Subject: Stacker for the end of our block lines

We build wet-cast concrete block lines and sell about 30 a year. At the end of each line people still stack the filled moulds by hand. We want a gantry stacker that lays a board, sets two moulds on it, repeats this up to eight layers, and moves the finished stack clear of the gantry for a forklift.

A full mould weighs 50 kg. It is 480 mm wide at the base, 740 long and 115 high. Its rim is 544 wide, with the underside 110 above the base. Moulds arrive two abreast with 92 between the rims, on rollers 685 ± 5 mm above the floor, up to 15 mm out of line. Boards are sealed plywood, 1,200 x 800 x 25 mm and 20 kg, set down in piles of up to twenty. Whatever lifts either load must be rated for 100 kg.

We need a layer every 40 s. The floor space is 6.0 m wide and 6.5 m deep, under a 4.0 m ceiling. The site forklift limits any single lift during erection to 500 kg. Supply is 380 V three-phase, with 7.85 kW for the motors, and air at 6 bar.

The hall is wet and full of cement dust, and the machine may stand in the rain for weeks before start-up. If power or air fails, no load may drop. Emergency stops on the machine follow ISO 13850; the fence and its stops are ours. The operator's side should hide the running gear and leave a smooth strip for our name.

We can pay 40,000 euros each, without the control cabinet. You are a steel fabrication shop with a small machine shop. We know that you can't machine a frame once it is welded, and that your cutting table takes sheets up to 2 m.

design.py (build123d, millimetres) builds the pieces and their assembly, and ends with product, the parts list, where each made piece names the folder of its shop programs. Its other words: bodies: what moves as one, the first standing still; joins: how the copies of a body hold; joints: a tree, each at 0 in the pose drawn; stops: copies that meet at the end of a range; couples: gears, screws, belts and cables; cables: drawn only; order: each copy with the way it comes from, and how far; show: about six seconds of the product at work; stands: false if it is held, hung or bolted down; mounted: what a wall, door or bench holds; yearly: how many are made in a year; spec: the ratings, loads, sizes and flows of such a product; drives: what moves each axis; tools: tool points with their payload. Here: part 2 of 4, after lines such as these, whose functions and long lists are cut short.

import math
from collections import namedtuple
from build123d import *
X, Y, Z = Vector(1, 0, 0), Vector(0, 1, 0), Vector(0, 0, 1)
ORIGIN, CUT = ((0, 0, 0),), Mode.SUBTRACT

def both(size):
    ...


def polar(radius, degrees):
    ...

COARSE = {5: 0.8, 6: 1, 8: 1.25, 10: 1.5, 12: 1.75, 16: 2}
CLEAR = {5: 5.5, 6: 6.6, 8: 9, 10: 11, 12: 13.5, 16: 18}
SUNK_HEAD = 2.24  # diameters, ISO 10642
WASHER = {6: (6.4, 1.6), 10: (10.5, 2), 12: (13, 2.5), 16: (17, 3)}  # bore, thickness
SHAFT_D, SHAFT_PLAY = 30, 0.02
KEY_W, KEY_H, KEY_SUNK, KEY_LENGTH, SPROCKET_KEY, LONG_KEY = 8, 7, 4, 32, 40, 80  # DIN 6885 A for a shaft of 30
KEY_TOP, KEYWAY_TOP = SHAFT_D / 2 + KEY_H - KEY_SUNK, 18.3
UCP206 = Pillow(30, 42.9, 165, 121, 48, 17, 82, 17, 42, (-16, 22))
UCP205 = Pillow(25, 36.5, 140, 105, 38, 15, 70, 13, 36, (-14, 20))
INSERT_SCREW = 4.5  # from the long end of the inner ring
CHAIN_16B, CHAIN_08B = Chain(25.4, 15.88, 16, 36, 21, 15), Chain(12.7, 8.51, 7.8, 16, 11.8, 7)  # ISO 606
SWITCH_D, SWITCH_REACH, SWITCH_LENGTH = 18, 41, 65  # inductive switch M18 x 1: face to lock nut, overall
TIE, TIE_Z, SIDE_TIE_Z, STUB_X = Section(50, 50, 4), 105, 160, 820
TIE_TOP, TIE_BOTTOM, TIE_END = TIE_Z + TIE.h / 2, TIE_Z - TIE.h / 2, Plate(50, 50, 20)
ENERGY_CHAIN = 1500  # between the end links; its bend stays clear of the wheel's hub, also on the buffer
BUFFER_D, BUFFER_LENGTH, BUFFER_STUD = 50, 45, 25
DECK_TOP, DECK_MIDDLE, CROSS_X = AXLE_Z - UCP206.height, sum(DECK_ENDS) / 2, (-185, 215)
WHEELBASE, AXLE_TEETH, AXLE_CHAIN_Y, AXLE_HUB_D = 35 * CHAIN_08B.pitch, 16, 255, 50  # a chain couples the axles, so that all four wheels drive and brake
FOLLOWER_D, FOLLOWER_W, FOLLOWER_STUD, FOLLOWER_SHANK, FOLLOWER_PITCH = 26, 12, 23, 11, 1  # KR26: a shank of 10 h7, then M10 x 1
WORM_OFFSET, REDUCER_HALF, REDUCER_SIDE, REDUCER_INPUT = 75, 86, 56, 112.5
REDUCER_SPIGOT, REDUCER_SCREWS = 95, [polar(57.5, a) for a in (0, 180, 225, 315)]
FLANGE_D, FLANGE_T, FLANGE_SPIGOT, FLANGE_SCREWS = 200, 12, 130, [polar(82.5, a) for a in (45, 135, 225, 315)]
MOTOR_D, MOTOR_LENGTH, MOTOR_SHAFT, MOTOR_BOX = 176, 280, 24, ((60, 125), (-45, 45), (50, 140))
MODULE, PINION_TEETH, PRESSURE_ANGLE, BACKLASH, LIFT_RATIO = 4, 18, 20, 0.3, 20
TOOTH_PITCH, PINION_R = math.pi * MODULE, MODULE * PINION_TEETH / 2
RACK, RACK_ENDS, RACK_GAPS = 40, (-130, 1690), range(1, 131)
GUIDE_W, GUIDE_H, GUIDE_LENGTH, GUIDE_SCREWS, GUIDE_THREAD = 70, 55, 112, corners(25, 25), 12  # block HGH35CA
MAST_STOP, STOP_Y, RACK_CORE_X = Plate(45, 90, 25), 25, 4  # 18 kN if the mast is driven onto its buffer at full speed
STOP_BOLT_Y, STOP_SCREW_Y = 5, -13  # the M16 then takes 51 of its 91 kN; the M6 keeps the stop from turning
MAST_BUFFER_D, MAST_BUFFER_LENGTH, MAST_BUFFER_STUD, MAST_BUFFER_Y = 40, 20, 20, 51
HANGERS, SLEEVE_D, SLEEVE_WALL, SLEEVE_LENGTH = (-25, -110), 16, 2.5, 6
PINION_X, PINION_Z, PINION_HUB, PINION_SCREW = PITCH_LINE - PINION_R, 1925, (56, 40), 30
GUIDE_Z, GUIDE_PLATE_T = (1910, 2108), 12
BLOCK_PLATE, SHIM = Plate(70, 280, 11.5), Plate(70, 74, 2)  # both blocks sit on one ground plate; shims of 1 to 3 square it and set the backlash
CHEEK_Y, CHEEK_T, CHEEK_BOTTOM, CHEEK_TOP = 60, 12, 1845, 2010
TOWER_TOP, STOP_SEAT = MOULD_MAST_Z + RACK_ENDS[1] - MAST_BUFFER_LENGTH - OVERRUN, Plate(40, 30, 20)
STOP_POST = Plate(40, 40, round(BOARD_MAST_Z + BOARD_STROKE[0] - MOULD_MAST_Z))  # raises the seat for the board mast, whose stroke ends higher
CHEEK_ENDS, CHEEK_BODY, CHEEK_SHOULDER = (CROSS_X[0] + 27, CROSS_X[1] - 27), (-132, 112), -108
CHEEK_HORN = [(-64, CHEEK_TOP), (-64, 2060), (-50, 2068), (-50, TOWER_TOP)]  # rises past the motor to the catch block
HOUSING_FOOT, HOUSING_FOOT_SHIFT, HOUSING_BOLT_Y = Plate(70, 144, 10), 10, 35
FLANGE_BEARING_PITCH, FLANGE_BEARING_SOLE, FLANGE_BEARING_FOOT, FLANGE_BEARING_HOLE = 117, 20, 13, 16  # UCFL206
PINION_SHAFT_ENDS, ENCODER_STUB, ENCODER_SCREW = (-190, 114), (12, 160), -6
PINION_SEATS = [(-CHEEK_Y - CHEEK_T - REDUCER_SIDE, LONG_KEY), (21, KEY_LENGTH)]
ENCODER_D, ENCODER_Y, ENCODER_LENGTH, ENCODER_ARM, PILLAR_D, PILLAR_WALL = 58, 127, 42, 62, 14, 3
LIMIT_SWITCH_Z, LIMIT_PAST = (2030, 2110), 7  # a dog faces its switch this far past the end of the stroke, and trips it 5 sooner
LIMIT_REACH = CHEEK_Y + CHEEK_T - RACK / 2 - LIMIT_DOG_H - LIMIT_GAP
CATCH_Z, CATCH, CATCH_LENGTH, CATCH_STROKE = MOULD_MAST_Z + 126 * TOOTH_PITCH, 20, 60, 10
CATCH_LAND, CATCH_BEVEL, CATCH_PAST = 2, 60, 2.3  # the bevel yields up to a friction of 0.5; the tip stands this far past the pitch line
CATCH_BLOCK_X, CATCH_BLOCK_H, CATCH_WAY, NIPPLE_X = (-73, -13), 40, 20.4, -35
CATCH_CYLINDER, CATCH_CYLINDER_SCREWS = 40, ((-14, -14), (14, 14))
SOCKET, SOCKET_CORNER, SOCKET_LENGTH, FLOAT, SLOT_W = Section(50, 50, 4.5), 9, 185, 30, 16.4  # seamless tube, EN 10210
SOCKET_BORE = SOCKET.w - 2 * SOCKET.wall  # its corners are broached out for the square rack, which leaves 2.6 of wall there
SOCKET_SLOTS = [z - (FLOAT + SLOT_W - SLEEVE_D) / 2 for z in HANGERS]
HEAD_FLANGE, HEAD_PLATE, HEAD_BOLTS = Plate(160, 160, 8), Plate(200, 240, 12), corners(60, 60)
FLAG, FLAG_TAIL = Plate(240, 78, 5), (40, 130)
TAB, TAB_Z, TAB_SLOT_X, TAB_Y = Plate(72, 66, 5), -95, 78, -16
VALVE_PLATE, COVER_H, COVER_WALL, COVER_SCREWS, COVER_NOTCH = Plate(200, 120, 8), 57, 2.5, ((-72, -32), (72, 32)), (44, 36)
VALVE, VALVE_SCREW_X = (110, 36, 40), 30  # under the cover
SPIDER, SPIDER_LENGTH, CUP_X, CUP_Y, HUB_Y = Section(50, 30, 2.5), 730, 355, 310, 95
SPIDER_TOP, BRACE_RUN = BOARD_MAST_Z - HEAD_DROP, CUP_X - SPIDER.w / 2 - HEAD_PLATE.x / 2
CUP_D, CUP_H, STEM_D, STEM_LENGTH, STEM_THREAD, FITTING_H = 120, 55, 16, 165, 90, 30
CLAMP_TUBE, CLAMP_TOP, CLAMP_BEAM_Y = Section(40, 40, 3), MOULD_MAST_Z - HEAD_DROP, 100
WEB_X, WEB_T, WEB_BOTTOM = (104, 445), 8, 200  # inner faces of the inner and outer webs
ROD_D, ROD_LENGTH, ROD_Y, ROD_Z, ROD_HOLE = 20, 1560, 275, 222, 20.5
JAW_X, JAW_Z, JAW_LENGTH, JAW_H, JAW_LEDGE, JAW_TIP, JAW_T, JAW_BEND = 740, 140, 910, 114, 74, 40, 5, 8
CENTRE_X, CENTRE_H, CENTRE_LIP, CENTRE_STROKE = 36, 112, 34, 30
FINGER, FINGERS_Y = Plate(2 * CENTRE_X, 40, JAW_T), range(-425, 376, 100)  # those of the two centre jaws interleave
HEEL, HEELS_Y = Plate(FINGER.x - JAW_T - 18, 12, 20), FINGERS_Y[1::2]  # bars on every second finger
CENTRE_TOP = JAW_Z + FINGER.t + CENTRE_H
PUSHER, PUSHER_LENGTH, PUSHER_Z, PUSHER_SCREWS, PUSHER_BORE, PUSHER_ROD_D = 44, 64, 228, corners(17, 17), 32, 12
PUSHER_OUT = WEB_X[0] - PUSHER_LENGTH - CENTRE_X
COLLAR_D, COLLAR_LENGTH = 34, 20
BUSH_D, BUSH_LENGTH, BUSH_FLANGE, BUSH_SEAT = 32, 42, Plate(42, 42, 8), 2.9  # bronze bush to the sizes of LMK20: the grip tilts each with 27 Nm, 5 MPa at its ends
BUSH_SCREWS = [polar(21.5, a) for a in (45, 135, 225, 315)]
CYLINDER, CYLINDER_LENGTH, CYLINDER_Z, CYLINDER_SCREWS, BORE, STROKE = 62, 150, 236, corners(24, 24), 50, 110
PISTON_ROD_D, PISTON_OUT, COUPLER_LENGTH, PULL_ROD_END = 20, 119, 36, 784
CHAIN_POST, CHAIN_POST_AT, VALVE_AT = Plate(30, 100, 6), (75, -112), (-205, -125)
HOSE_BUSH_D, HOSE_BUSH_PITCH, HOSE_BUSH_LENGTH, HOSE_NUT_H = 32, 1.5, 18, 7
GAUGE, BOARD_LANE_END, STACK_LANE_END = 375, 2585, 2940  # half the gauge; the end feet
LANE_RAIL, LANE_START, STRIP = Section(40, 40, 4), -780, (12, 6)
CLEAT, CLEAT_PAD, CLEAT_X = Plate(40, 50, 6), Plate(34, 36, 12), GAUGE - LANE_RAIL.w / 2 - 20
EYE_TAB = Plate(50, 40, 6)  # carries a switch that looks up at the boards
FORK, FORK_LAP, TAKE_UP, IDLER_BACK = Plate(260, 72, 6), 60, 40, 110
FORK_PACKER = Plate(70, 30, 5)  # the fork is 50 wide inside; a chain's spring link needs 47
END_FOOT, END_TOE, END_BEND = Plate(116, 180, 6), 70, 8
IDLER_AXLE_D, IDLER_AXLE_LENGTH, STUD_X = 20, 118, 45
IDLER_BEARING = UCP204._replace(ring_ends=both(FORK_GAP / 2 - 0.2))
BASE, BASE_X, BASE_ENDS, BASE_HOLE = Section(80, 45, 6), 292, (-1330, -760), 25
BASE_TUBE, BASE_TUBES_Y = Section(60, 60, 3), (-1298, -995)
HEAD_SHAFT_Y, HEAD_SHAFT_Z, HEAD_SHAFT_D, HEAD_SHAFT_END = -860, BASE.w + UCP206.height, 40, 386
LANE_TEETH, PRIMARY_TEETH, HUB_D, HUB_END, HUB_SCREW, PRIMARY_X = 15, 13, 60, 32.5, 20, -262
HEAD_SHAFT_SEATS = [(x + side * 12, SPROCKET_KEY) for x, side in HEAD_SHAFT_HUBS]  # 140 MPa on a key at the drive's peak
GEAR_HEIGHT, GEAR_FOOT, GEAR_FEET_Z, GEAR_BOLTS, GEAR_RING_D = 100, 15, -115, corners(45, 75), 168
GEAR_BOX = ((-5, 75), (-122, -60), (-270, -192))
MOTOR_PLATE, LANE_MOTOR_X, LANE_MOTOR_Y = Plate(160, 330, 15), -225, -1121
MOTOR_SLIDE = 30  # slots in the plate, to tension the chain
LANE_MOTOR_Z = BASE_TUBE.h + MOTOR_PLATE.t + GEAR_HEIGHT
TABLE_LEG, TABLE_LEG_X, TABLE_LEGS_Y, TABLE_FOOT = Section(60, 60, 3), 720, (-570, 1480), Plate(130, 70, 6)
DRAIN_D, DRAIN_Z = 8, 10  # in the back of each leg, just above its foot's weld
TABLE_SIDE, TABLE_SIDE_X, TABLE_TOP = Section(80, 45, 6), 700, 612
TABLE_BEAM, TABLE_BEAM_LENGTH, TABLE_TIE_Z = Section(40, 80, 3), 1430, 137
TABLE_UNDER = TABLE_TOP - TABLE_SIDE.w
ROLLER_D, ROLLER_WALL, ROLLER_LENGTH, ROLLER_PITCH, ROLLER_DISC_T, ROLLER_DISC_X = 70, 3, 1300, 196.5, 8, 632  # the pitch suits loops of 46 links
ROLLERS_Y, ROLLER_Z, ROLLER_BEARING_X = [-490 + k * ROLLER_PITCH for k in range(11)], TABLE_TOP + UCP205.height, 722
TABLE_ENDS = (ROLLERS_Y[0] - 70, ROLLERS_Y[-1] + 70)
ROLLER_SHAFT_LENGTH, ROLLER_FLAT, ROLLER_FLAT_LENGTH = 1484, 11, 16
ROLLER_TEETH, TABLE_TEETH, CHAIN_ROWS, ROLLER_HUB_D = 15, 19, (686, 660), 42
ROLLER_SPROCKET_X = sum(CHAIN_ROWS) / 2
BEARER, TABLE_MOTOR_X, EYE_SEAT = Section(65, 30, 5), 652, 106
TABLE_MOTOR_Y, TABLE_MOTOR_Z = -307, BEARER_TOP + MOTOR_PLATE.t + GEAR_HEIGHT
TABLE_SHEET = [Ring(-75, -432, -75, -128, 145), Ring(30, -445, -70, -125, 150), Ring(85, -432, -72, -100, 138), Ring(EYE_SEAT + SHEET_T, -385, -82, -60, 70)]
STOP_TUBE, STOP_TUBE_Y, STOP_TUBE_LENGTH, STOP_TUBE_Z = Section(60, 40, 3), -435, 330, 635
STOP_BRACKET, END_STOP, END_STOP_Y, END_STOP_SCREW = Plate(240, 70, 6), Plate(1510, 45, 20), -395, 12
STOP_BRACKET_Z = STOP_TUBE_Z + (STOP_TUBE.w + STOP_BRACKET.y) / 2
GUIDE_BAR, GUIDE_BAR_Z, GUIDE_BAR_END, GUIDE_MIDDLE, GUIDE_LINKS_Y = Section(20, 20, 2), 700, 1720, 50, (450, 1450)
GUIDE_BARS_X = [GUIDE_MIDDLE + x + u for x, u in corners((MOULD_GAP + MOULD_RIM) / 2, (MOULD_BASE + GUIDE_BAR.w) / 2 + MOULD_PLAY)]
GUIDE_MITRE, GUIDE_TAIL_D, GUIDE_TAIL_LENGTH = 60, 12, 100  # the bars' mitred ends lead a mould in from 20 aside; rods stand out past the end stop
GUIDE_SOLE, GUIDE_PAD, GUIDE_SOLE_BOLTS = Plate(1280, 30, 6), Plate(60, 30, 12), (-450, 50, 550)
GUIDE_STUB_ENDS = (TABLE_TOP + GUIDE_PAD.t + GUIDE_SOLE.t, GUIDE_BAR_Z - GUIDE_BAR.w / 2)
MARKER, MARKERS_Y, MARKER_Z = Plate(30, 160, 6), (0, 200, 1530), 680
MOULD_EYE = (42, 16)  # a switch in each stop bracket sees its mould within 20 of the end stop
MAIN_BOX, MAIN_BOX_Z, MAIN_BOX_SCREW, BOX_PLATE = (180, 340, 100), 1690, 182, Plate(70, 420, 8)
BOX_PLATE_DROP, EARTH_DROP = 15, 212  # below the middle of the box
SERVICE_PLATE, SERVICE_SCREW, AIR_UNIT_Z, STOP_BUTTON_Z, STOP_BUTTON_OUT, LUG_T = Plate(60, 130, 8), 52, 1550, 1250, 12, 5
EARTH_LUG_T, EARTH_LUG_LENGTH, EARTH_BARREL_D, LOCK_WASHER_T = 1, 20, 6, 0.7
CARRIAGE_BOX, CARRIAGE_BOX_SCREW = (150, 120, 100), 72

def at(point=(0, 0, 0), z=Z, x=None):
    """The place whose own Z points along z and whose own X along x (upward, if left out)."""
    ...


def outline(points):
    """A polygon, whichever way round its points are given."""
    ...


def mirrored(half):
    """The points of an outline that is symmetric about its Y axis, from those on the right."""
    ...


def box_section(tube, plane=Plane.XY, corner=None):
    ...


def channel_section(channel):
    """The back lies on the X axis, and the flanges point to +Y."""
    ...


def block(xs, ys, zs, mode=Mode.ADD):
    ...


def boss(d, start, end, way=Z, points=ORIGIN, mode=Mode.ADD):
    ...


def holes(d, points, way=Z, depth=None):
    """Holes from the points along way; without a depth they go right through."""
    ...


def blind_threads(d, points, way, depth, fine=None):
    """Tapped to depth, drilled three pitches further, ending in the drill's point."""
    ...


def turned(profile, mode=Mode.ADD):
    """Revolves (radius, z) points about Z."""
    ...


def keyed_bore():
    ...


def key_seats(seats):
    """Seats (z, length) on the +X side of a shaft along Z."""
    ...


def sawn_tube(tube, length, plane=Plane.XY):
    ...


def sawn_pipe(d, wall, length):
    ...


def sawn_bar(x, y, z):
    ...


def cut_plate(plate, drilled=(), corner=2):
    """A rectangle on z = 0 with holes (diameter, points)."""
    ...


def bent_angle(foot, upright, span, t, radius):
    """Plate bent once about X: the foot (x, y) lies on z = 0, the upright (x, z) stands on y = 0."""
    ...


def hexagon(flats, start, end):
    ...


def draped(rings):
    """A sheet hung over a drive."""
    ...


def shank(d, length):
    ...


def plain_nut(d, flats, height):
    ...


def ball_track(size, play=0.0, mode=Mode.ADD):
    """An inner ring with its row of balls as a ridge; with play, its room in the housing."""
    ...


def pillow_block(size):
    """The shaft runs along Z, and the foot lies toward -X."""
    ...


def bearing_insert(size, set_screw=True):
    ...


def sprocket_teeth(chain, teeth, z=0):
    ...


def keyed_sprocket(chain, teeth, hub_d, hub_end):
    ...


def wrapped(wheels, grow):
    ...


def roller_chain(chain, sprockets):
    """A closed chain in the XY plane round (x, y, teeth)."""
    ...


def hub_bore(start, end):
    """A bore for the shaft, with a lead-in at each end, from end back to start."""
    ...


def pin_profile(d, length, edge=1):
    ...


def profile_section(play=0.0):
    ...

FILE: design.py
def make_guide_block():
    with BuildPart() as guide:
        block((7.5, GUIDE_H), both(GUIDE_W / 2), both(40))
        block((8, GUIDE_H - 1), both(GUIDE_W / 2 - 1), both(GUIDE_LENGTH / 2))  # end caps with seals
        extrude(profile_section(0.03), GUIDE_LENGTH, both=True, mode=CUT)
        holes(8, [(GUIDE_H, y, z) for y, z in GUIDE_SCREWS], -X, GUIDE_THREAD)
    return guide.part


def make_block_plate():
    return cut_plate(BLOCK_PLATE, [(CLEAR[8], [(u, z + v - sum(GUIDE_Z) / 2) for z in GUIDE_Z for u, v in GUIDE_SCREWS])])


def make_mesh_shim():
    return cut_plate(SHIM, [(CLEAR[8], GUIDE_SCREWS)])


def make_mast_stop():
    return cut_plate(MAST_STOP, [(d, [(0, y - STOP_Y)]) for d, y in ((CLEAR[16], STOP_BOLT_Y), (CLEAR[6], STOP_SCREW_Y), (8, MAST_BUFFER_Y))])


def make_mast_buffer():
    with BuildPart() as buffer:
        boss(MAST_BUFFER_D, 0, MAST_BUFFER_LENGTH)
        fillet(buffer.edges().sort_by(Axis.Z)[-1], 2)
        shank(8, MAST_BUFFER_STUD)
    return buffer.part


def make_stop_seat():
    return sawn_bar(*STOP_SEAT)


def make_stop_post():
    return sawn_bar(*STOP_POST)


def cheek_outline(crown):
    (x0, x1), (a, b) = CHEEK_ENDS, CHEEK_BODY
    points = [(x0, CHEEK_BOTTOM), (x1, CHEEK_BOTTOM), (x1, DECK_TOP), (b, DECK_TOP), *crown, (CHEEK_SHOULDER, TOWER_TOP),
              (a, CHEEK_TOP), (a, DECK_TOP), (x0, DECK_TOP)]
    return outline((x - PINION_X, z - PINION_Z) for x, z in points)


def make_reducer_cheek():
    """The origin of both cheeks lies on the pinion's axis."""
    with BuildPart() as cheek:
        extrude(cheek_outline([(CHEEK_BODY[1], CHEEK_TOP), *CHEEK_HORN]), CHEEK_T)
        holes(REDUCER_SPIGOT, ORIGIN)  # bored H7
        holes(CLEAR[8], [(v, u, 0) for u, v in REDUCER_SCREWS])
    return cheek.part


def make_bearing_cheek():
    with BuildPart() as cheek:
        extrude(cheek_outline([(CHEEK_BODY[1], TOWER_TOP)]), CHEEK_T)
        holes(SHAFT_D + 10, ORIGIN)
        holes(12, [(0, z, 0) for z in both(FLANGE_BEARING_PITCH / 2)])
        holes(16, [(v, u, 0) for u, v in REDUCER_SCREWS[2:]])  # the driver passes here
        holes(6, [(-ENCODER_ARM, 0, 0)])
        holes(SWITCH_D, [(RACK_CORE_X - PINION_X, z - PINION_Z, 0) for z in LIMIT_SWITCH_Z])
    return cheek.part


def make_guide_plate():
    edge = -GUIDE_W / 2 - 3  # clear of the motor
    points = [(-CHEEK_Y, CHEEK_BOTTOM), (CHEEK_Y, CHEEK_BOTTOM), (CHEEK_Y, TOWER_TOP), (edge, TOWER_TOP), (edge, CHEEK_TOP), (-CHEEK_Y, CHEEK_TOP)]
    with BuildPart() as plate:
        extrude(outline((y, z - PINION_Z) for y, z in points), GUIDE_PLATE_T)
        holes(CLEAR[8], [(u, z + v - PINION_Z, 0) for z in GUIDE_Z for u, v in GUIDE_SCREWS])
    return plate.part


def make_housing_foot():
    return cut_plate(HOUSING_FOOT, [(CLEAR[10], [(-HOUSING_FOOT_SHIFT, y) for y in both(HOUSING_BOLT_Y)])])


def pinion_profile():
    tip, hub, end = PINION_R + MODULE, PINION_HUB[0] / 2, PINION_HUB[1]
    return [(tip - 1, -RACK / 2), (tip, 1 - RACK / 2), (tip, RACK / 2 - 1), (tip - 1, RACK / 2), (hub, RACK / 2), (hub, end - 1), (hub - 1, end)]


def pinion_gap():
    """One involute gap, about the X axis."""
    angle, root = math.radians(PRESSURE_ANGLE), PINION_R - 1.25 * MODULE
    base = PINION_R * math.cos(angle)
    radii = [base + (PINION_R + MODULE + 0.5 - base) * (k / 6) ** 2 for k in range(7)]
    at_base = (TOOTH_PITCH / 2 + BACKLASH) / 2 / PINION_R - math.tan(angle) + angle
    half = [math.degrees(at_base + math.tan(math.acos(base / r)) - math.acos(base / r)) for r in radii]
    with BuildSketch() as gap:
        with BuildLine():
            for side in both(1):
                Spline(*(polar(r, side * a) for r, a in zip(radii, half)))
                Spline(polar(base, side * half[0]), polar(root + 1.1, side * 0.9 * half[0]), polar(root, side * 0.45 * half[0]))
            Line(polar(radii[-1], -half[-1]), polar(radii[-1], half[-1]))
            Line(polar(root, -0.45 * half[0]), polar(root, 0.45 * half[0]))
        make_face()
    return gap.sketch


def make_pinion():
    gap = pinion_gap()
    with BuildPart() as pinion:
        turned(pinion_profile() + hub_bore(-RACK / 2, PINION_HUB[1]))
        with BuildSketch():
            with PolarLocations(0, PINION_TEETH, start_angle=180 / PINION_TEETH):
                add(gap)
        extrude(amount=RACK / 2, both=True, mode=CUT)
        keyed_bore()
        holes(8, [(0, 0, PINION_SCREW)], X, PINION_HUB[0])
    return pinion.part


def pinion_shaft_profile():
    (start, end), r, stub, tip = PINION_SHAFT_ENDS, (SHAFT_D - SHAFT_PLAY) / 2, (ENCODER_STUB[0] - SHAFT_PLAY) / 2, ENCODER_STUB[1]
    return [(0, start), (r - 1, start), (r, start + 1), (r, end - 1), (r - 1, end), (stub, end), (stub, tip - 1), (stub - 1, tip), (0, tip)]


def make_pinion_shaft():
    with BuildPart() as shaft:
        turned(pinion_shaft_profile())
        key_seats(PINION_SEATS)
    return shaft.part


def make_flange_bearing():
    ears = [(x, 0, 16) for x in both(FLANGE_BEARING_PITCH / 2)]
    with BuildPart() as housing:
        for ear in ears:
            extrude(Plane.XY.offset(-FLANGE_BEARING_SOLE) * wrapped([(0, 0, 40), ear], 0), FLANGE_BEARING_FOOT, dir=Z)
        boss(76, -FLANGE_BEARING_SOLE, 11)
        ball_track(UCP206, 0.06, CUT)
        holes(FLANGE_BEARING_HOLE, [(x, 0, 0) for x, _, _ in ears])
    return housing.part


def make_flange_insert():
    return bearing_insert(UCP206)


def make_encoder():
    with BuildPart() as encoder:
        boss(ENCODER_D, 0, ENCODER_LENGTH)
        extrude(wrapped([(0, 0, 20), (ENCODER_ARM, 0, 9)], 0), 2, dir=Z)  # torque arm
        holes(CLEAR[6], [(ENCODER_ARM, 0, 0)])
        holes(20.1, ORIGIN, Z, ENCODER_LENGTH - 2)
        boss(44.1, 19.95, 23.05, mode=CUT)
    return encoder.part


def make_encoder_hub():
    with BuildPart() as hub:
        boss(26, 2 * ENCODER_SCREW + 1, -1)
        boss(20, -1, ENCODER_LENGTH - 4)
        boss(44, 20, 23)  # code disc
        holes(ENCODER_STUB[0], ORIGIN)
        holes(6, [(0, 0, ENCODER_SCREW)], -X, ENCODER_D)
    return hub.part


def make_encoder_pillar():
    return sawn_pipe(PILLAR_D, PILLAR_WALL, ENCODER_Y - CHEEK_Y - CHEEK_T)


def make_catch():
    """It enters the rack when the air is off; a rising mast pushes it back by its bevel."""
    half, bevel = CATCH / 2, (CATCH - CATCH_LAND) / math.tan(math.radians(CATCH_BEVEL))
    with BuildPart() as catch:
        extrude(outline([(-CATCH_LENGTH, -half), (-bevel, -half), (0, half - CATCH_LAND), (0, half), (-CATCH_LENGTH, half)]), CATCH)
        blind_threads(8, [(-CATCH_LENGTH, 0, half)], X, 15)
    return catch.part


def make_catch_block():
    with BuildPart() as guide:
        block(CATCH_BLOCK_X, both(CHEEK_Y), both(CATCH_BLOCK_H / 2))
        block(CATCH_BLOCK_X, both(CATCH_WAY / 2), both(CATCH_WAY / 2), CUT)
        holes(6, [(NIPPLE_X, 0, 0)], Z, CATCH_BLOCK_H)
        blind_threads(5, [(CATCH_BLOCK_X[0], y, z) for y, z in CATCH_CYLINDER_SCREWS], X, 12)
    return guide.part


def make_grease_nipple():
    with BuildPart() as nipple:
        extrude(*hexagon(7, 0, 3))
        turned([(0, 3), (2.2, 3), (2.2, 5), (3.25, 7), (2, 9.5), (0, 9.5)])
        shank(6, 5.5)
    return nipple.part


def make_catch_cylinder():
    """The rod leaves the face z = 0 toward +Z."""
    with BuildPart() as cylinder:
        with BuildSketch():
            RectangleRounded(CATCH_CYLINDER, CATCH_CYLINDER, 4)
        extrude(amount=-CATCH_CYLINDER)
        boss(25, -14 - CATCH_STROKE, -6, mode=CUT)
        holes(10.06, ORIGIN, -Z, 6)
        holes(CLEAR[5], [(u, v, 0) for u, v in CATCH_CYLINDER_SCREWS])
    return cylinder.part


def make_catch_piston():
    shoulder = -CATCH_LENGTH - CATCH_BLOCK_X[0]
    with BuildPart() as piston:
        boss(24.94, -14, -6)
        boss(10, -6, shoulder)
        boss(8, shoulder, shoulder + 12)
    return piston.part


# ---------------------------------------------------------------- heads


def make_socket():
    with BuildPart() as socket:
        extrude(box_section(SOCKET, corner=SOCKET_CORNER), -SOCKET_LENGTH)
        block(both(SOCKET_BORE / 2), both(SOCKET_BORE / 2), (-SOCKET_LENGTH, 0), CUT)
        with BuildSketch(Plane.XZ):
            with Locations(*((0, z) for z in SOCKET_SLOTS)):
                SlotCenterToCenter(FLOAT, SLOT_W, rotation=90)
        extrude(amount=SOCKET.h, both=True, mode=CUT)
    return socket.part


def make_clamp_socket():
    return make_socket()


def make_socket_flange():
    return cut_plate(HEAD_FLANGE, [(CLEAR[12], HEAD_BOLTS)], corner=8)


def make_clamp_socket_flange():
    return make_socket_flange()


def make_switch_tab():
    with BuildPart() as tab:
        with BuildSketch() as blank:
            Rectangle(TAB.x, TAB.y, align=(Align.MIN, Align.CENTER))
            fillet(blank.vertices().group_by(Axis.X)[-1], 12)
            with Locations((TAB_SLOT_X - SOCKET.w / 2, 0)):
                SlotOverall(TAB.y - 14, SWITCH_D + 0.5, rotation=90, mode=CUT)
        extrude(amount=TAB.t)
    return tab.part


def make_clamp_switch_tab():
    return make_switch_tab()


def make_switch_nut():
    return plain_nut(SWITCH_D, 24, 4)


def make_head_plate():
    return cut_plate(HEAD_PLATE, [(12, HEAD_BOLTS)])


def make_clamp_head_plate():
    return make_head_plate()


def make_hanger_sleeve():
    return sawn_pipe(SLEEVE_D, SLEEVE_WALL, SLEEVE_LENGTH)


def make_flag():
    with BuildPart() as flag:
        tail = FLAG_TAIL[0] / 2
        extrude(outline(mirrored([(tail, -FLAG_TAIL[1]), (tail, -FLAG.y), (FLAG.x / 2, -FLAG.y), (FLAG.x / 2, 0)])), FLAG.t)
        holes(CLEAR[10], [(0, z, 0) for z in HANGERS])
    return flag.part


def make_valve_plate():
    return cut_plate(VALVE_PLATE, [(6, COVER_SCREWS), (5, [(x, 0) for x in both(VALVE_SCREW_X)])], corner=30)


def make_valve_cover():
    with BuildPart() as cover:
        for wall, mode in ((0, Mode.ADD), (COVER_WALL, CUT)):
            with BuildPart(mode=mode) as shell:
                with BuildSketch():
                    RectangleRounded(VALVE_PLATE.x - 2 * wall, VALVE_PLATE.y - 2 * wall, 30 - wall)
                extrude(amount=COVER_H - wall)
                chamfer(shell.edges().group_by(Axis.Z)[-1], 15 - wall / 2)
        boss(14, 0, COVER_H - 1, points=[(*p, 0) for p in COVER_SCREWS])
        holes(7, [(*p, 0) for p in COVER_SCREWS])
        block(both(VALVE_PLATE.x), both(COVER_NOTCH[0] / 2), (0, COVER_NOTCH[1]), CUT)  # hoses and leads pass at both ends
    return cover.part


def make_clamp_valve():
    with BuildPart() as valve:
        block(both(VALVE[0] / 2), both(VALVE[1] / 2), (0, VALVE[2]))
        chamfer(valve.edges().filter_by(Axis.X), 2)
        holes(CLEAR[5], [(x, 0, 0) for x in both(VALVE_SCREW_X)])
    return valve.part


def make_vacuum_ejector():
    return make_clamp_valve()


def make_cup_beam():
    with BuildPart() as beam:
        extrude(box_section(SPIDER, Plane.YZ), SPIDER_LENGTH / 2, both=True)
        holes(STEM_D + 1, [(y, 0, 0) for y in both(CUP_Y)])
    return beam.part


def make_spider_spine():
    return sawn_tube(SPIDER, 2 * CUP_X - SPIDER.w, Plane.YZ)


def make_spider_hub():
    return sawn_tube(SPIDER, HEAD_PLATE.x, Plane.YZ)


def make_spider_brace():
    with BuildPart() as brace:
        extrude(box_section(SPIDER, Plane.YZ), BRACE_RUN, both=True)
        Box(BRACE_RUN, 4 * BRACE_RUN, 2 * SPIDER.h, rotation=(0, 0, -45), mode=Mode.INTERSECT)  # both mitres
    return brace.part


def make_cup_holder():
    """Plate, hollow stem and hose fitting; z = 0 is the top of the cup."""
    r = STEM_D / 2
    with BuildPart() as holder:
        turned([(3, 0), (44, 0), (44, 10), (14, 15), (14, 24), (r, 24), (r, STEM_LENGTH), (7, STEM_LENGTH), (7, STEM_LENGTH + FITTING_H), (3, STEM_LENGTH + FITTING_H)])
    return holder.part


def make_suction_cup():
    r = CUP_D / 2
    with BuildPart() as cup:
        turned([(3, 0), (46, 0), (r, -18), (r, -21), (45, -36), (r, 2 - CUP_H), (r, -CUP_H), (r - 4, -CUP_H), (40, -36), (r - 5, -19.5), (43, -5), (3, -5)])
    return cup.part


def make_stem_nut():
    return plain_nut(STEM_D, 24, 8)


def make_clamp_beam():
    return sawn_tube(CLAMP_TUBE, 2 * (WEB_X[1] + WEB_T), Plane.YZ)


def make_rod_tube():
    return sawn_tube(CLAMP_TUBE, WEB_X[1] - WEB_X[0] - WEB_T, Plane.YZ)


def clamp_web():
    """The origin lies midway between the rods."""
    seat, inner, outer = CLAMP_TOP - CLAMP_TUBE.h, CLAMP_BEAM_Y - CLAMP_TUBE.w / 2, CLAMP_BEAM_Y + CLAMP_TUBE.w / 2
    half = [(ROD_Y + 28, WEB_BOTTOM), (ROD_Y + 28, ROD_Z + 25), (outer + 10, seat), (inner - 10, seat), (inner - 35, seat + 14)]
    extrude(outline((y, z - ROD_Z) for y, z in mirrored(half)), WEB_T)
    holes(ROD_HOLE, [(y, 0, 0) for y in both(ROD_Y)])


def make_inner_web():
    with BuildPart() as web:
        clamp_web()
        holes(CLEAR[6], [(u, PUSHER_Z - ROD_Z + v, 0) for u, v in PUSHER_SCREWS])
    return web.part


def make_outer_web():
    with BuildPart() as web:
        clamp_web()
        holes(PISTON_ROD_D + 8, [(0, CYLINDER_Z - ROD_Z, 0)])
        holes(CLEAR[8], [(u, CYLINDER_Z - ROD_Z + v, 0) for u, v in CYLINDER_SCREWS])
    return web.part


def make_chain_post():
    return cut_plate(CHAIN_POST, [(8, [(0, y) for y in (10, 35)])])  # holes for cable ties


def make_suction_chain_post():
    return make_chain_post()


def make_guide_rod():
    with BuildPart() as rod:
        boss(ROD_D, *both(ROD_LENGTH / 2))
    return rod.part


def make_rod_collar():
    with BuildPart() as collar:
        turned(pin_profile(COLLAR_D, COLLAR_LENGTH))
        holes(ROD_HOLE, ORIGIN)
        holes(6, ORIGIN, X, COLLAR_D)
    return collar.part


def make_side_jaw():
    end, root, rod = JAW_LENGTH / 2, JAW_T + JAW_BEND, ROD_Z - JAW_Z
    ledge = mirrored([(end, root), (end, JAW_TIP), (ROD_Y, JAW_LEDGE)])
    upright = mirrored([(end, root), (end, JAW_TIP + 25), (ROD_Y + 45, JAW_H)])
    with BuildPart() as jaw:
        bent_angle(ledge, upright, both(end), JAW_T, JAW_BEND)
        holes(ROD_D + 2, [(y, 0, rod) for y in both(ROD_Y)], Y)
        holes(5, [(y + u, 0, rod + v) for y in both(ROD_Y) for u, v in BUSH_SCREWS], Y)
        holes(CLEAR[12], [(0, 0, CYLINDER_Z - JAW_Z)], Y)
    return jaw.part


def make_centre_jaw():
    """Drawn upside down: its lip lies on z = 0."""
    end, lip, root, rod = JAW_LENGTH / 2, ROD_Y + 30, JAW_T + JAW_BEND, CENTRE_TOP - ROD_Z
    upright = mirrored([(lip, root), (lip, root + 25), (end, CENTRE_H - JAW_TIP), (end, CENTRE_H)])
    with BuildPart() as jaw:
        bent_angle(mirrored([(lip, root), (lip, CENTRE_LIP)]), upright, both(lip), JAW_T, JAW_BEND)
        for y in FINGERS_Y:  # the other jaw's fingers pass here
            block([u - y for u in both(FINGER.y / 2 + 3)], both(JAW_T), (CENTRE_H - 3, CENTRE_H), CUT)
        for y in HEELS_Y:  # and its heels here
            block([u - y for u in both(HEEL.y / 2 + 5)], both(JAW_T), (CENTRE_H - HEEL.t - 3, CENTRE_H), CUT)
        holes(ROD_D + 2, [(y, 0, rod) for y in both(ROD_Y)], Y)
        holes(5, [(y + u, 0, rod + v) for y in both(ROD_Y) for u, v in BUSH_SCREWS], Y)
        with Locations(at((0, 0, CENTRE_TOP - PUSHER_Z), -Y)):
            CounterSinkHole(CLEAR[6] / 2, SUNK_HEAD * 6 / 2, JAW_T, 90)
    return jaw.part


def make_centre_finger():
    return cut_plate(FINGER, corner=3)


def make_finger_heel():
    return sawn_bar(*HEEL)


def make_jaw_bush():
    seats = [(u, v, BUSH_SEAT) for u, v in BUSH_SCREWS]
    with BuildPart() as bush:
        with BuildSketch():
            Rectangle(BUSH_FLANGE.x, BUSH_FLANGE.y)
            Circle(27, mode=Mode.INTERSECT)
        extrude(amount=BUSH_FLANGE.t)
        boss(BUSH_D, 0, BUSH_LENGTH)
        holes(ROD_D + 0.05, ORIGIN)
        holes(CLEAR[5], seats)
        holes(9, seats, Z, BUSH_FLANGE.t)
    return bush.part


def make_jaw_cylinder():
    """The rod leaves the face z = 0 toward +Z."""
    with BuildPart() as cylinder:
        with BuildSketch():
            RectangleRounded(CYLINDER, CYLINDER, 5)
            with PolarLocations(CYLINDER / 2, 4):
                with GridLocations(0, 26, 1, 2):
                    Rectangle(6, 4, mode=CUT)  # grooves for the reed switches
        extrude(amount=-CYLINDER_LENGTH)
        boss(BORE, -30 - STROKE, -12, mode=CUT)
        holes(PISTON_ROD_D + 0.06, ORIGIN, -Z, 12)
        holes(8, [(u, v, 0) for u, v in CYLINDER_SCREWS], -Z, 16)
    return cylinder.part


def make_jaw_piston():
    with BuildPart() as piston:
        boss(BORE - 0.06, -30, -12)
        boss(PISTON_ROD_D, -12, PISTON_OUT)
        boss(12, PISTON_OUT, PISTON_OUT + 16)
    return piston.part


def make_centre_cylinder():
    """The rod leaves the face z = 0 toward +Z; it is screwed on by its back."""
    with BuildPart() as cylinder:
        with BuildSketch():
            RectangleRounded(PUSHER, PUSHER, 4)
        extrude(amount=-PUSHER_LENGTH)
        boss(PUSHER_BORE, -24 - CENTRE_STROKE, -10, mode=CUT)
        holes(PUSHER_ROD_D + 0.06, ORIGIN, -Z, 10)
        holes(6, [(u, v, -PUSHER_LENGTH) for u, v in PUSHER_SCREWS], Z, 12)
    return cylinder.part


def make_centre_piston():
    with BuildPart() as piston:
        boss(PUSHER_BORE - 0.06, -24 - CENTRE_STROKE, -10 - CENTRE_STROKE)
        boss(PUSHER_ROD_D, -10 - CENTRE_STROKE, PUSHER_OUT)
        holes(6, [(0, 0, PUSHER_OUT)], -Z, 14)
    return piston.part


def make_rod_coupler():
    return plain_nut(12, 19, COUPLER_LENGTH)


# ---------------------------------------------------------------- floor lanes


def rail_length(end):
    return end - FORK.x + FORK_LAP - LANE_START


def make_board_lane_rail():
    return sawn_tube(LANE_RAIL, rail_length(BOARD_LANE_END), Plane.ZX)


def make_stack_lane_rail():
    return sawn_tube(LANE_RAIL, rail_length(STACK_LANE_END), Plane.ZX)


def make_board_lane_strip():
    return sawn_bar(STRIP[0], rail_length(BOARD_LANE_END), STRIP[1])


def make_stack_lane_strip():
    return sawn_bar(STRIP[0], rail_length(STACK_LANE_END), STRIP[1])


def make_lane_tie():
    return sawn_tube(TIE, 2 * GAUGE + LANE_RAIL.w, Plane.YZ)


def make_rail_cleat():
    return cut_plate(CLEAT, [(10, [(0, 0)])], corner=1)


def make_eye_tab():
    return cut_plate(EYE_TAB, [(SWITCH_D, [(0, 0)])])


def make_fork_plate():
    with BuildPart() as fork:
        with BuildSketch():
            with Locations((IDLER_BACK, TIE_TOP + LANE_RAIL.h - HEAD_SHAFT_Z)):
                Rectangle(FORK.x, FORK.y, align=Align.MAX)
            SlotCenterToCenter(TAKE_UP, IDLER_AXLE_D + 0.4, mode=CUT)
        extrude(amount=FORK.t)
    return fork.part


def make_fork_packer():
    return cut_plate(FORK_PACKER)


def make_end_foot():
    half, root = END_FOOT.x / 2, END_FOOT.t + END_BEND
    with BuildPart() as foot:
        bent_angle(mirrored([(half, root), (half, END_TOE)]), mirrored([(half, root), (half, END_FOOT.y)]), both(half), END_FOOT.t, END_BEND)
        holes(CLEAR[10], [(x, 0, HEAD_SHAFT_Z) for x in both(STUD_X)], Y)
        holes(CLEAR[12], [(0, END_TOE - 24, 0)])
    return foot.part


def idler_axle_profile():
    return pin_profile(IDLER_AXLE_D - SHAFT_PLAY, IDLER_AXLE_LENGTH)


def make_idler_axle():
    with BuildPart() as axle:
        turned(idler_axle_profile())
        holes(10, [(0, 0, z) for z in both(STUD_X)], Y)
    return axle.part


def make_idler_sprocket():
    with BuildPart() as idler:
        sprocket_teeth(CHAIN_16B, LANE_TEETH)
        boss(HUB_D, *both(15))
        ball_track(IDLER_BEARING, 0.06, CUT)
    return idler.part


def make_idler_inner_ring():
    return bearing_insert(IDLER_BEARING, set_screw=False)


def make_lane_sprocket():
    return keyed_sprocket(CHAIN_16B, LANE_TEETH, HUB_D, HUB_END)


def make_primary_sprocket():
    return keyed_sprocket(CHAIN_16B, PRIMARY_TEETH, HUB_D, HUB_END)


def lane_chain(end):
    """Taut, the lower strand passes 7 under the ties; taken up to 1.3 kN it sags by 35, and stays 16 off the floor."""
    return roller_chain(CHAIN_16B, [(y, HEAD_SHAFT_Z, LANE_TEETH) for y in (HEAD_SHAFT_Y, end - IDLER_BACK)])


def make_board_lane_chain():
    return lane_chain(BOARD_LANE_END)


def make_stack_lane_chain():
    return lane_chain(STACK_LANE_END)


def make_primary_chain():
    return roller_chain(CHAIN_16B, [(LANE_MOTOR_Y, LANE_MOTOR_Z, PRIMARY_TEETH), (HEAD_SHAFT_Y, HEAD_SHAFT_Z, PRIMARY_TEETH)])


def make_base_channel():
    """Drilled through both flanges, so that it serves on either side; its own Z is the lane's y."""
    with BuildPart() as channel:
        extrude(channel_section(BASE), BASE_ENDS[1] - BASE_ENDS[0])
        holes(CLEAR[12], [(0, BASE_HOLE, HEAD_SHAFT_Y + y - BASE_ENDS[0]) for y in both(UCP206.pitch / 2)], X)  # the lower ones take anchors
    return channel.part


def make_base_tube():
    return sawn_tube(BASE_TUBE, 2 * BASE_X, Plane.YZ)


def make_motor_plate():
    with BuildPart() as plate:
        with BuildSketch():
            RectangleRounded(MOTOR_PLATE.x, MOTOR_PLATE.y, 2)
            with Locations(*GEAR_BOLTS):
                SlotCenterToCenter(MOTOR_SLIDE, CLEAR[12], rotation=90, mode=CUT)
        extrude(amount=MOTOR_PLATE.t)
    return plate.part


def head_shaft_profile():
    seat, body, end = (SHAFT_D - SHAFT_PLAY) / 2, HEAD_SHAFT_D / 2, HEAD_SHAFT_END
    left, right = PRIMARY_X + HUB_END, BASE_X + BASE_HOLE + UCP206.ring_ends[0]
    return [(0, -end), (seat - 1, -end), (seat, 1 - end), (seat, left + 1), (body - 1, left + 1), (body, left + 2),
            (body, right - 2), (body - 1, right - 1), (seat, right - 1), (seat, end - 1), (seat - 1, end), (0, end)]


def make_head_shaft():
    with BuildPart() as shaft:
        turned(head_shaft_profile())
        key_seats(HEAD_SHAFT_SEATS)
    return shaft.part

def make_lane_gearmotor():
    ring, sole = GEAR_RING_D / 2, -GEAR_HEIGHT
    with BuildPart() as motor:
        turned([(0, 0), (46, 0), (50, -4), (50, -62), (66, -85), (ring, -85), (ring, -145), (62, -150), (62, -165), (80, -165), (80, -178),
                (70, -178), (70, -322), (89, -326), (89, -398), (84, -411), (72, -418), (0, -418)])
        with BuildSketch(Plane.XY.offset(-182)):
            with PolarLocations(76, 28):
                Rectangle(18, 3.5)
        extrude(amount=-138)  # fins
        block((sole, sole + GEAR_FOOT), both(92), (GEAR_FEET_Z - 62, GEAR_FEET_Z + 62))
        block((sole, -30), both(42), (GEAR_FEET_Z - 25, GEAR_FEET_Z + 62))
        block(*GEAR_BOX)
        block((-12, 26), (0, 51), (-60, -8))  # pad for the rating plate
        boss(14, -85, -77, points=[(*polar(75, a), 0) for a in range(0, 360, 60)])  # ring bolts
        holes(12, [(*polar(r, a), -418) for r, step in ((30, 60), (56, 30)) for a in range(0, 360, step)], Z, 4)  # air inlet
        holes(CLEAR[12], [(sole, y, GEAR_FEET_Z + z) for z, y in GEAR_BOLTS], X, GEAR_FOOT)
        holes(SHAFT_D + 0.1, ORIGIN, -Z, 10)
        boss(62.06, -9.97, -80.03, mode=CUT)
    return motor.part


def make_lane_gearmotor_shaft():
    with BuildPart() as shaft:
        boss(SHAFT_D, -10, 46)
        boss(62, -80, -10)
        block((0, KEY_TOP), both(KEY_W / 2), (6, 42))
    return shaft.part


# ---------------------------------------------------------------- roller table


def make_table_foot():
    return cut_plate(TABLE_FOOT, [(CLEAR[12], [(TABLE_FOOT.x / 2 - 25, 0)])])


def make_table_leg():
    length = TABLE_UNDER - TABLE_FOOT.t
    with BuildPart() as leg:
        add(sawn_tube(TABLE_LEG, length))
        holes(DRAIN_D, [(0, TABLE_LEG.h / 2, DRAIN_Z - length / 2)], -Y, TABLE_LEG.wall)
    return leg.part


def make_table_tie():
    return sawn_tube(TIE, 2 * TABLE_LEG_X - TABLE_LEG.w, Plane.YZ)


def make_table_side():
    """The top flange lies toward +X."""
    middle = sum(TABLE_ENDS) / 2
    bolts = [(TABLE_SIDE.w / 2, ROLLER_BEARING_X - TABLE_SIDE_X, y + u - middle) for y in ROLLERS_Y for u in both(UCP205.pitch / 2)]
    with BuildPart() as side:
        extrude(channel_section(TABLE_SIDE), TABLE_ENDS[1] - middle, both=True)
        holes(CLEAR[10], bolts, -X, TABLE_SIDE.wall)
    return side.part


def make_table_beam():
    return sawn_tube(TABLE_BEAM, TABLE_BEAM_LENGTH, Plane.YZ)


def make_guide_pad():
    return cut_plate(GUIDE_PAD, [(8, [(0, 0)])])


def make_motor_bearer():
    with BuildPart() as bearer:
        extrude(channel_section(BEARER), (TABLE_LEGS_Y[1] - TABLE_LEGS_Y[0] + TIE.w) / 2, both=True)
    return bearer.part


def make_stop_tube():
    with BuildPart() as tube:
        extrude(box_section(STOP_TUBE, Plane.ZX), STOP_TUBE_LENGTH / 2, both=True)
        holes(CLEAR[12], [(0, y, 5) for y in both(70)], X)
    return tube.part


def make_stop_bracket():
    screws = [(x, GUIDE_BAR_Z - STOP_BRACKET_Z) for x in both(END_STOP_SCREW)]
    return cut_plate(STOP_BRACKET, [(CLEAR[12], [(x, 10) for x in both(70)]), (CLEAR[8], screws), (SWITCH_D, [(x, MOULD_EYE[1]) for x in both(MOULD_EYE[0])])])


def make_end_stop():
    with BuildPart() as stop:
        Box(*END_STOP)
        for side in both(1):
            blind_threads(8, [(side * END_STOP.x / 2, y, 0) for y in both(END_STOP_SCREW)], X * -side, 13)
    return stop.part


GUIDE_BAR_LENGTH = GUIDE_BAR_END - END_STOP_Y - END_STOP.y / 2


def make_guide_bar():
    """Its own Z runs from the end stop to the mitre, whose point lies toward +X."""
    with BuildPart() as bar:
        extrude(box_section(GUIDE_BAR), GUIDE_BAR_LENGTH + GUIDE_BAR.w)
        split(bisect_by=Plane((0, 0, GUIDE_BAR_LENGTH), z_dir=Z.rotate(Axis.Y, -GUIDE_MITRE)), keep=Keep.BOTTOM)
    return bar.part


def make_guide_tail():
    with BuildPart() as tail:
        boss(GUIDE_TAIL_D, 0, GUIDE_TAIL_LENGTH)
    return tail.part


def make_guide_stub():
    return sawn_tube(GUIDE_BAR, GUIDE_STUB_ENDS[1] - GUIDE_STUB_ENDS[0])


def make_guide_sole():
    with BuildPart() as sole:
        Box(*GUIDE_SOLE)
        holes(CLEAR[8], [(x, 0, 0) for x in GUIDE_SOLE_BOLTS])
    return sole.part


def make_guide_link():
    return sawn_tube(GUIDE_BAR, GUIDE_BARS_X[2] - GUIDE_BARS_X[1] - GUIDE_BAR.w, Plane.YZ)


def make_sensor_post():
    return cut_plate(MARKER)


def make_roller_tube():
    return sawn_pipe(ROLLER_D, ROLLER_WALL, ROLLER_LENGTH)


def make_roller_disc():
    with BuildPart() as disc:
        with BuildSketch():
            Circle(ROLLER_D / 2 - ROLLER_WALL - 0.15)
            Circle(UCP205.bore / 2 + 0.1, mode=CUT)
        extrude(amount=ROLLER_DISC_T)
    return disc.part


def make_roller_shaft():
    with BuildPart() as shaft:
        boss(UCP205.bore, *both(ROLLER_SHAFT_LENGTH / 2))
        block((ROLLER_FLAT, UCP205.bore), both(UCP205.bore), [ROLLER_SPROCKET_X + z for z in both(ROLLER_FLAT_LENGTH / 2)], CUT)
    return shaft.part


def make_roller_bearing():
    return pillow_block(UCP205)


def make_roller_insert():
    return bearing_insert(UCP205)


def make_roller_sprocket():
    half = CHAIN_ROWS[0] - ROLLER_SPROCKET_X
    with BuildPart() as sprocket:
        boss(ROLLER_HUB_D, *both(half))
        for z in both(half):
            sprocket_teeth(CHAIN_08B, ROLLER_TEETH, z)
        holes(UCP205.bore + 0.02, ORIGIN)
        holes(8, ORIGIN, X, ROLLER_HUB_D)
    return sprocket.part


def make_table_sprocket():
    return keyed_sprocket(CHAIN_08B, TABLE_TEETH, HUB_D, HUB_END - 3)


def make_roller_chain():
    return roller_chain(CHAIN_08B, [(y, 0, ROLLER_TEETH) for y in (0, ROLLER_PITCH)])


def make_table_chain():
    """From the gearmotor to the first roller, with 178 degrees of wrap."""
    return roller_chain(CHAIN_08B, [(0, 0, ROLLER_TEETH), (TABLE_MOTOR_Y - ROLLERS_Y[0], TABLE_MOTOR_Z - ROLLER_Z, TABLE_TEETH)])


def make_table_gearmotor():
    with BuildPart() as motor:
        add(make_lane_gearmotor())
        boss(28, 0, EYE_SEAT, X, [(0, 0, GEAR_FEET_Z)])  # seat of the lifting eye
        holes(10, [(EYE_SEAT, 0, GEAR_FEET_Z)], -X, 22)
    return motor.part


def make_table_gearmotor_shaft():
    return make_lane_gearmotor_shaft()


def make_table_rain_sheet():
    """The origin is the gearmotor's nose."""
    with BuildPart() as sheet:
        draped(TABLE_SHEET)
        with BuildSketch(Plane.YZ.offset(-150)):
            Circle(GEAR_RING_D / 2 + 4)
            Rectangle(GEAR_RING_D + 8, GEAR_HEIGHT, align=(Align.CENTER, Align.MAX))
        extrude(amount=150, mode=CUT)
        holes(CLEAR[10], [(GEAR_FEET_Z, 0, 0)])
    return sheet.part


# ---------------------------------------------------------------- services


def make_box_plate():
    return cut_plate(BOX_PLATE, [(6, [(0, BOX_PLATE_DROP - y) for y in (*both(MAIN_BOX_SCREW), EARTH_DROP)])])


def make_service_plate():
    return cut_plate(SERVICE_PLATE, [(6, [(0, y) for y in both(SERVICE_SCREW)])])


def lugs(reach):
    block(both(14), both(reach + 9), (0, LUG_T))
    holes(CLEAR[6], [(0, y, 0) for y in both(reach)])


def enclosure(size, reach, corner):
    """A box on z = 0 with a lid and two lugs."""
    with BuildPart() as box:
        with BuildSketch():
            RectangleRounded(size[0], size[1], corner)
        extrude(amount=size[2])
        fillet(box.edges().group_by(Axis.Z)[-1], corner / 2)
        with BuildSketch(Plane.XY.offset(3)):
            RectangleRounded(size[0] - 6, size[1] - 6, corner)
        extrude(amount=size[2] - 3 - corner / 2, mode=CUT)
        block(both(20), both(size[1] / 2 - 12), (3, 40))  # terminals
        lugs(reach)
    return box.part


def make_terminal_box():
    with BuildPart() as box:
        add(enclosure(MAIN_BOX, MAIN_BOX_SCREW, 30))
        for y in both(70):  # keyed sockets for the leads from the cabinet: power, and signals
            block((MAIN_BOX[0] / 2, MAIN_BOX[0] / 2 + 26), (y - 56, y + 56), (25, 68))
            block((MAIN_BOX[0] / 2 + 8, MAIN_BOX[0] / 2 + 26), (y - 51, y + 51), (30, 63), CUT)
    return box.part


def make_carriage_box():
    return enclosure(CARRIAGE_BOX, CARRIAGE_BOX_SCREW, 8)


def make_stop_button():
    with BuildPart() as button:
        add(enclosure((68, 68, 52), SERVICE_SCREW, 6))
        turned([(0, 52), (11, 52), (11, 68), (20, 70), (20, 78), (12, 83), (0, 84)])
    return button.part


def make_earth_lug():
    """The barrel points along +X."""
    barrel = [(0, 0, EARTH_BARREL_D / 2 - 0.3)]
    with BuildPart() as lug:
        boss(12, 0, EARTH_LUG_T)
        block((0, 12), both(2), (0, EARTH_LUG_T))
        boss(EARTH_BARREL_D, 10, EARTH_LUG_LENGTH, X, barrel)
        holes(WASHER[6][0], ORIGIN)
    return lug.part


def make_lock_washer():
    with BuildPart() as washer:
        with BuildSketch():
            Circle(5.5)
            Circle(WASHER[6][0] / 2, mode=CUT)
            with PolarLocations(5.5, 12):
                Rectangle(2, 0.8, mode=CUT)
        extrude(amount=LOCK_WASHER_T)
    return washer.part


def make_air_unit():
    """Shut-off valve, filter, regulator with gauge, dump valve and pressure switch; its own Y is up."""
    with BuildPart() as unit:
        block(both(42), both(18), (0, 50))
        for x in both(22):
            boss(34, -70, 0, Y, [(x, 0, 32)])
        boss(28, 0, 52, Y, [(-22, 0, 32)])
        boss(36, 50, 64, points=[(-22, 0, 0)])
        boss(26, 50, 62, points=[(22, 0, 0)])  # shut-off knob
        block((10, 36), (0, 56), (20, 46))  # coil of the dump valve
        lugs(SERVICE_SCREW)
    return unit.part


# ---------------------------------------------------------------- list of pieces

MILD, S355, C45 = "mild steel S235", "structural steel S355", "steel C45"
BLUE, YELLOW, RED = "#143f80 paint", "#e2a512 paint", "#c03a3a paint"
GREEN, NAVY, SILVER = "#5a705f paint", "#1b2f60 paint", "#c4c7ca paint"
BRIGHT, DARK, BLACK = "steel", "blackened steel", "#161618 plastic"
STANDARDS = {"Bolt": "ISO4017", "Cap screw": "ISO4762", "Button screw": "ISO7380", "Sunk screw": "ISO10642", "Set screw": "ISO4026",
             "Stud": "ROD", "Nut": "ISO4032", "Lock nut": "ISO7040", "Washer": "ISO7089"}


def made(finish, *names, material=MILD):
    return {name: {"folder": name.lower().replace(" ", "_"), "material": material, "finish": finish} for name in names}


def bought(what, finish, grams, material="steel", threads=()):
    return {"bought": what, "finish": finish, "material": material, "grams": grams, **({"threads": list(threads)} if threads else {})}


def threads(d, points, way, depth, male=False, pitch=None):
    return [{"male": male, "d": d, "pitch": pitch or COARSE[d], "from": list(p), "to": list(Vector(p) + way * depth)} for p in points]


def insert_thread(size):
    return threads(6, [(size.ring / 2, 0, size.ring_ends[1] - INSERT_SCREW)], -X, (size.ring - size.bore) / 2)


def fastener(name):
    kind, _, size = name.rpartition(" ")
    return {"bought": f"{STANDARDS[kind]} {size}", **({"finish": DARK} if kind in ("Button screw", "Stud") else {})}


PIECES = {
    "Thick washer": bought("washer DIN 7349 13 x 30 x 6", "zinc steel", 27),
    "Key": bought("parallel key DIN 6885 A 8x7x32", BRIGHT, 13),
    "Sprocket key": bought("parallel key DIN 6885 A 8x7x40", BRIGHT, 17),
    "Long key": bought("parallel key DIN 6885 A 8x7x80", BRIGHT, 34),
    "Pillow block": bought("pillow block bearing UCP206, sealed", GREEN, 1050, "cast iron"),
    "Pillow insert": bought("pillow block bearing UCP206, sealed", BRIGHT, 250, threads=insert_thread(UCP206)),
    "Proximity switch": bought("inductive proximity switch M18, 24 V PNP, 8 mm", "#e0662a plastic", 70, "brass", threads(SWITCH_D, ORIGIN, -Z, SWITCH_REACH, True, 1)),
    "Lift limit switch": bought("inductive proximity switch M18, flush, 24 V PNP, range 5 mm", "#e0662a plastic", 70, "brass", threads(SWITCH_D, ORIGIN, -Z, LIMIT_REACH, True, 1)),
    "Photo switch": bought("diffuse photoelectric switch M18, 24 V PNP, 400 mm", BLACK, 60, "brass", threads(SWITCH_D, ORIGIN, -Z, SWITCH_REACH, True, 1)),
    **made(BLUE, "Foot plate", "Leg", "Leg cap", "End beam", "Crush sleeve", "Side tie", "Cleat pad", "Tie end", "Stub foot", "Front runway", "Rear runway",
           "Runway end plate", "Cable tray", "Buffer post", "Lane dog", "Link pad"),
    **made(YELLOW, "Fascia panel"),
    **made(BLUE, "Cross tie", "Running rail", material=S355),
    **made(BRIGHT, "Wheel", "Axle", material=C45),
    "Buffer": bought("rubber buffer 50 x 45 with M10 stud", "black rubber", 150, "rubber NR", threads(10, ORIGIN, -Z, BUFFER_STUD, True)),
    **made(BLUE, "Carriage side", "Carriage cross member", "Post", "Post cap", "Box shelf", "Switch plate", "Striker pad", "Keeper bar", "Torque arm",
           "Bridge washer", "Nut plate", "Bumper plate", "Striker plate", "Chain stand", "Hose guide"),
    "Energy chain end": bought(f"end link of an energy chain 50 x 17 inside, radius 100, upward bow at most 30; a pair comes with {ENERGY_CHAIN / 1000} m of chain", BLACK, 20, "PA6"),
    "Hose bush": bought("conduit bush M32 x 1.5, polyamide", BLACK, 10, "PA6", threads(HOSE_BUSH_D, ORIGIN, -Z, HOSE_BUSH_LENGTH, True, HOSE_BUSH_PITCH)),
    "Hose bush nut": bought("lock nut M32 x 1.5, polyamide", BLACK, 5, "PA6", threads(HOSE_BUSH_D, ORIGIN, Z, HOSE_NUT_H, pitch=HOSE_BUSH_PITCH)),
    "Draw wire encoder": bought("absolute draw-wire encoder 2.5 m, 24 V, IP65", "aluminium", 750, "aluminium"),
    "Eye bolt": bought("eye bolt DIN 580 M6", "zinc steel", 30, threads=threads(6, ORIGIN, -Z, 13, True)),
    "Axle sprocket": bought("sprocket 08B, 16 teeth, bore 30 with keyway", DARK, 380, threads=threads(8, [(AXLE_HUB_D / 2, 0, HUB_SCREW)], -X, 7)),
    "Axle chain": bought("roller chain 08B-1, 86 links", DARK, 760),
    "Cam follower": bought("cam follower KR26, sealed", BRIGHT, 60, threads=threads(10, [(0, 0, -FOLLOWER_SHANK)], -Z, FOLLOWER_STUD - FOLLOWER_SHANK, True, FOLLOWER_PITCH)),
    "Reducer case": bought("worm reducer NMRV075, bore 30, 15:1 on the traverse and 20:1 on the lift", SILVER, 5200, "aluminium", [
        *threads(10, [(REDUCER_INPUT, WORM_OFFSET + u, v) for u, v in FLANGE_SCREWS], -X, 13),
        *threads(8, [(u, v, REDUCER_SIDE) for u, v in REDUCER_SCREWS], -Z, 18)]),
    "Worm wheel": bought("worm reducer NMRV075, bore 30, 15:1 on the traverse and 20:1 on the lift", "bronze", 2800, "bronze"),
    "Worm": bought("worm reducer NMRV075, bore 30, 15:1 on the traverse and 20:1 on the lift", BRIGHT, 1000),
    "Brake motor": bought(f"brake motor IEC 90 B5, 380 V 1.5 kW 1400 rpm, spring brake 15 Nm, at most {MOTOR_LENGTH} long without its shaft", SILVER, 14500, "aluminium"),
    "Motor rotor": bought(f"brake motor IEC 90 B5, 380 V 1.5 kW 1400 rpm, spring brake 15 Nm, at most {MOTOR_LENGTH} long without its shaft", BRIGHT, 5500),
    "Mould rain sheet": bought("black PE tarpaulin 1.5 x 1.5 m, draped", BLACK, 450, "LDPE"),
    "Board rain sheet": bought("black PE tarpaulin 1.5 x 2 m, draped", BLACK, 600, "LDPE"),
    **made("#55565a steel", "Mast rack", material=C45),
    **made(BRIGHT, "Pinion", "Pinion shaft", "Catch", material=C45),
    **made("black paint", "Mast stop", material=S355),
    **made(BLUE, "Reducer cheek", "Bearing cheek", "Guide plate", "Housing foot", "Catch block", "Stop seat", "Stop post"),
    **made(DARK, "Encoder pillar", "Block plate", "Mesh shim"),
    "Mast buffer": bought("polyurethane buffer 40 x 20 with M8 stud, 90 Shore A", "black rubber", 50, "TPU", threads(8, ORIGIN, -Z, MAST_BUFFER_STUD, True)),
    "Grease nipple": bought("grease nipple DIN 71412 A M6", "zinc steel", 3, threads=threads(6, ORIGIN, -Z, 5.5, True)),
    "Profile rail": bought("linear guide HGR35 x 1650 with two blocks HGH35CA", "#6c6d70 steel", 10400),
    "Guide block": bought("linear guide HGR35 x 1650 with two blocks HGH35CA", BRIGHT, 1450, threads=threads(8, [(GUIDE_H, y, z) for y, z in GUIDE_SCREWS], -X, GUIDE_THREAD)),
    "Flange bearing": bought("flange bearing UCFL206, sealed", GREEN, 700, "cast iron"),
    "Flange insert": bought("flange bearing UCFL206, sealed", BRIGHT, 250, threads=insert_thread(UCP206)),
    "Encoder": bought("multi-turn absolute encoder 58, hollow shaft 12, 24 V, 8192 counts", BLACK, 240, "aluminium"),
    "Encoder hub": bought("multi-turn absolute encoder 58, hollow shaft 12, 24 V, 8192 counts", BRIGHT, 80, threads=threads(6, [(-13, 0, ENCODER_SCREW)], X, 7)),
    "Catch cylinder": bought("compact air cylinder 25 x 10, spring extended, with reed switches", "aluminium", 130, "aluminium"),
    "Catch piston": bought("compact air cylinder 25 x 10, spring extended, with reed switches", "chrome", 40, threads=threads(8, [(0, 0, -CATCH_LENGTH - CATCH_BLOCK_X[0])], Z, 12, True)),
    **made(YELLOW, "Socket", "Socket flange", "Switch tab", "Head plate", "Cup beam", "Spider spine", "Spider hub", "Spider brace",
           "Side jaw", "Centre jaw", "Centre finger", "Finger heel"),
    **{f"Clamp {name.lower()}": entry for name, entry in made(BLUE, "Socket", "Socket flange", "Switch tab", "Head plate").items()},
    "Suction chain post": made(YELLOW, "Chain post")["Chain post"],
    **made(BLUE, "Flag", "Clamp beam", "Rod tube", "Inner web", "Outer web", "Chain post"),
    **made("black paint", "Valve plate"),
    **made(BLACK, "Valve cover", material="ASA"),
    **made(BRIGHT, "Hanger sleeve", "Rod collar", material=C45),
    **made(BRIGHT, "Guide rod", material="hardened shaft steel"),
    "Switch nut": bought("lock nut M18 x 1", "zinc steel", 8, "brass", threads(SWITCH_D, ORIGIN, Z, 4, pitch=1)),
    "Clamp valve": bought("5/3 solenoid valve 24 V 3 W, centre exhausted, with pilot checks, hand bleeds and input block", "aluminium", 380, "aluminium"),
    "Vacuum ejector": bought("vacuum ejector 24 V 6 W with suction valve, blow-off valve, check valve, vacuum switch and input block", "aluminium", 380, "aluminium"),
    "Cup holder": bought("bellows suction cup 120 on a stem M16 x 1.5", "zinc steel", 420, threads=threads(STEM_D, [(0, 0, STEM_LENGTH)], -Z, STEM_THREAD, True, 1.5)),
    "Suction cup": bought("bellows suction cup 120 on a stem M16 x 1.5", "black rubber", 130, "rubber NBR"),
    "Stem nut": {"bought": "ISO4035 M16x1.5"},
    "Jaw bush": bought("flanged linear bush, graphite bronze in a steel shell, sizes of LMK20", "chrome", 200),
    "Jaw cylinder": bought("compact air cylinder 50 x 110 with reed switches", "aluminium", 820, "aluminium",
                           threads(8, [(u, v, 0) for u, v in CYLINDER_SCREWS], -Z, 15)),
    "Jaw piston": bought("compact air cylinder 50 x 110 with reed switches", "chrome", 400, threads=threads(12, [(0, 0, PISTON_OUT)], Z, 16, True)),
    "Centre cylinder": bought("compact air cylinder 32 x 30 with reed switches", "#4a4b4e aluminium", 220, "aluminium",
                              threads(6, [(u, v, -PUSHER_LENGTH) for u, v in PUSHER_SCREWS], Z, 11)),
    "Centre piston": bought("compact air cylinder 32 x 30 with reed switches", "chrome", 70, threads=threads(6, [(0, 0, PUSHER_OUT)], -Z, 13)),
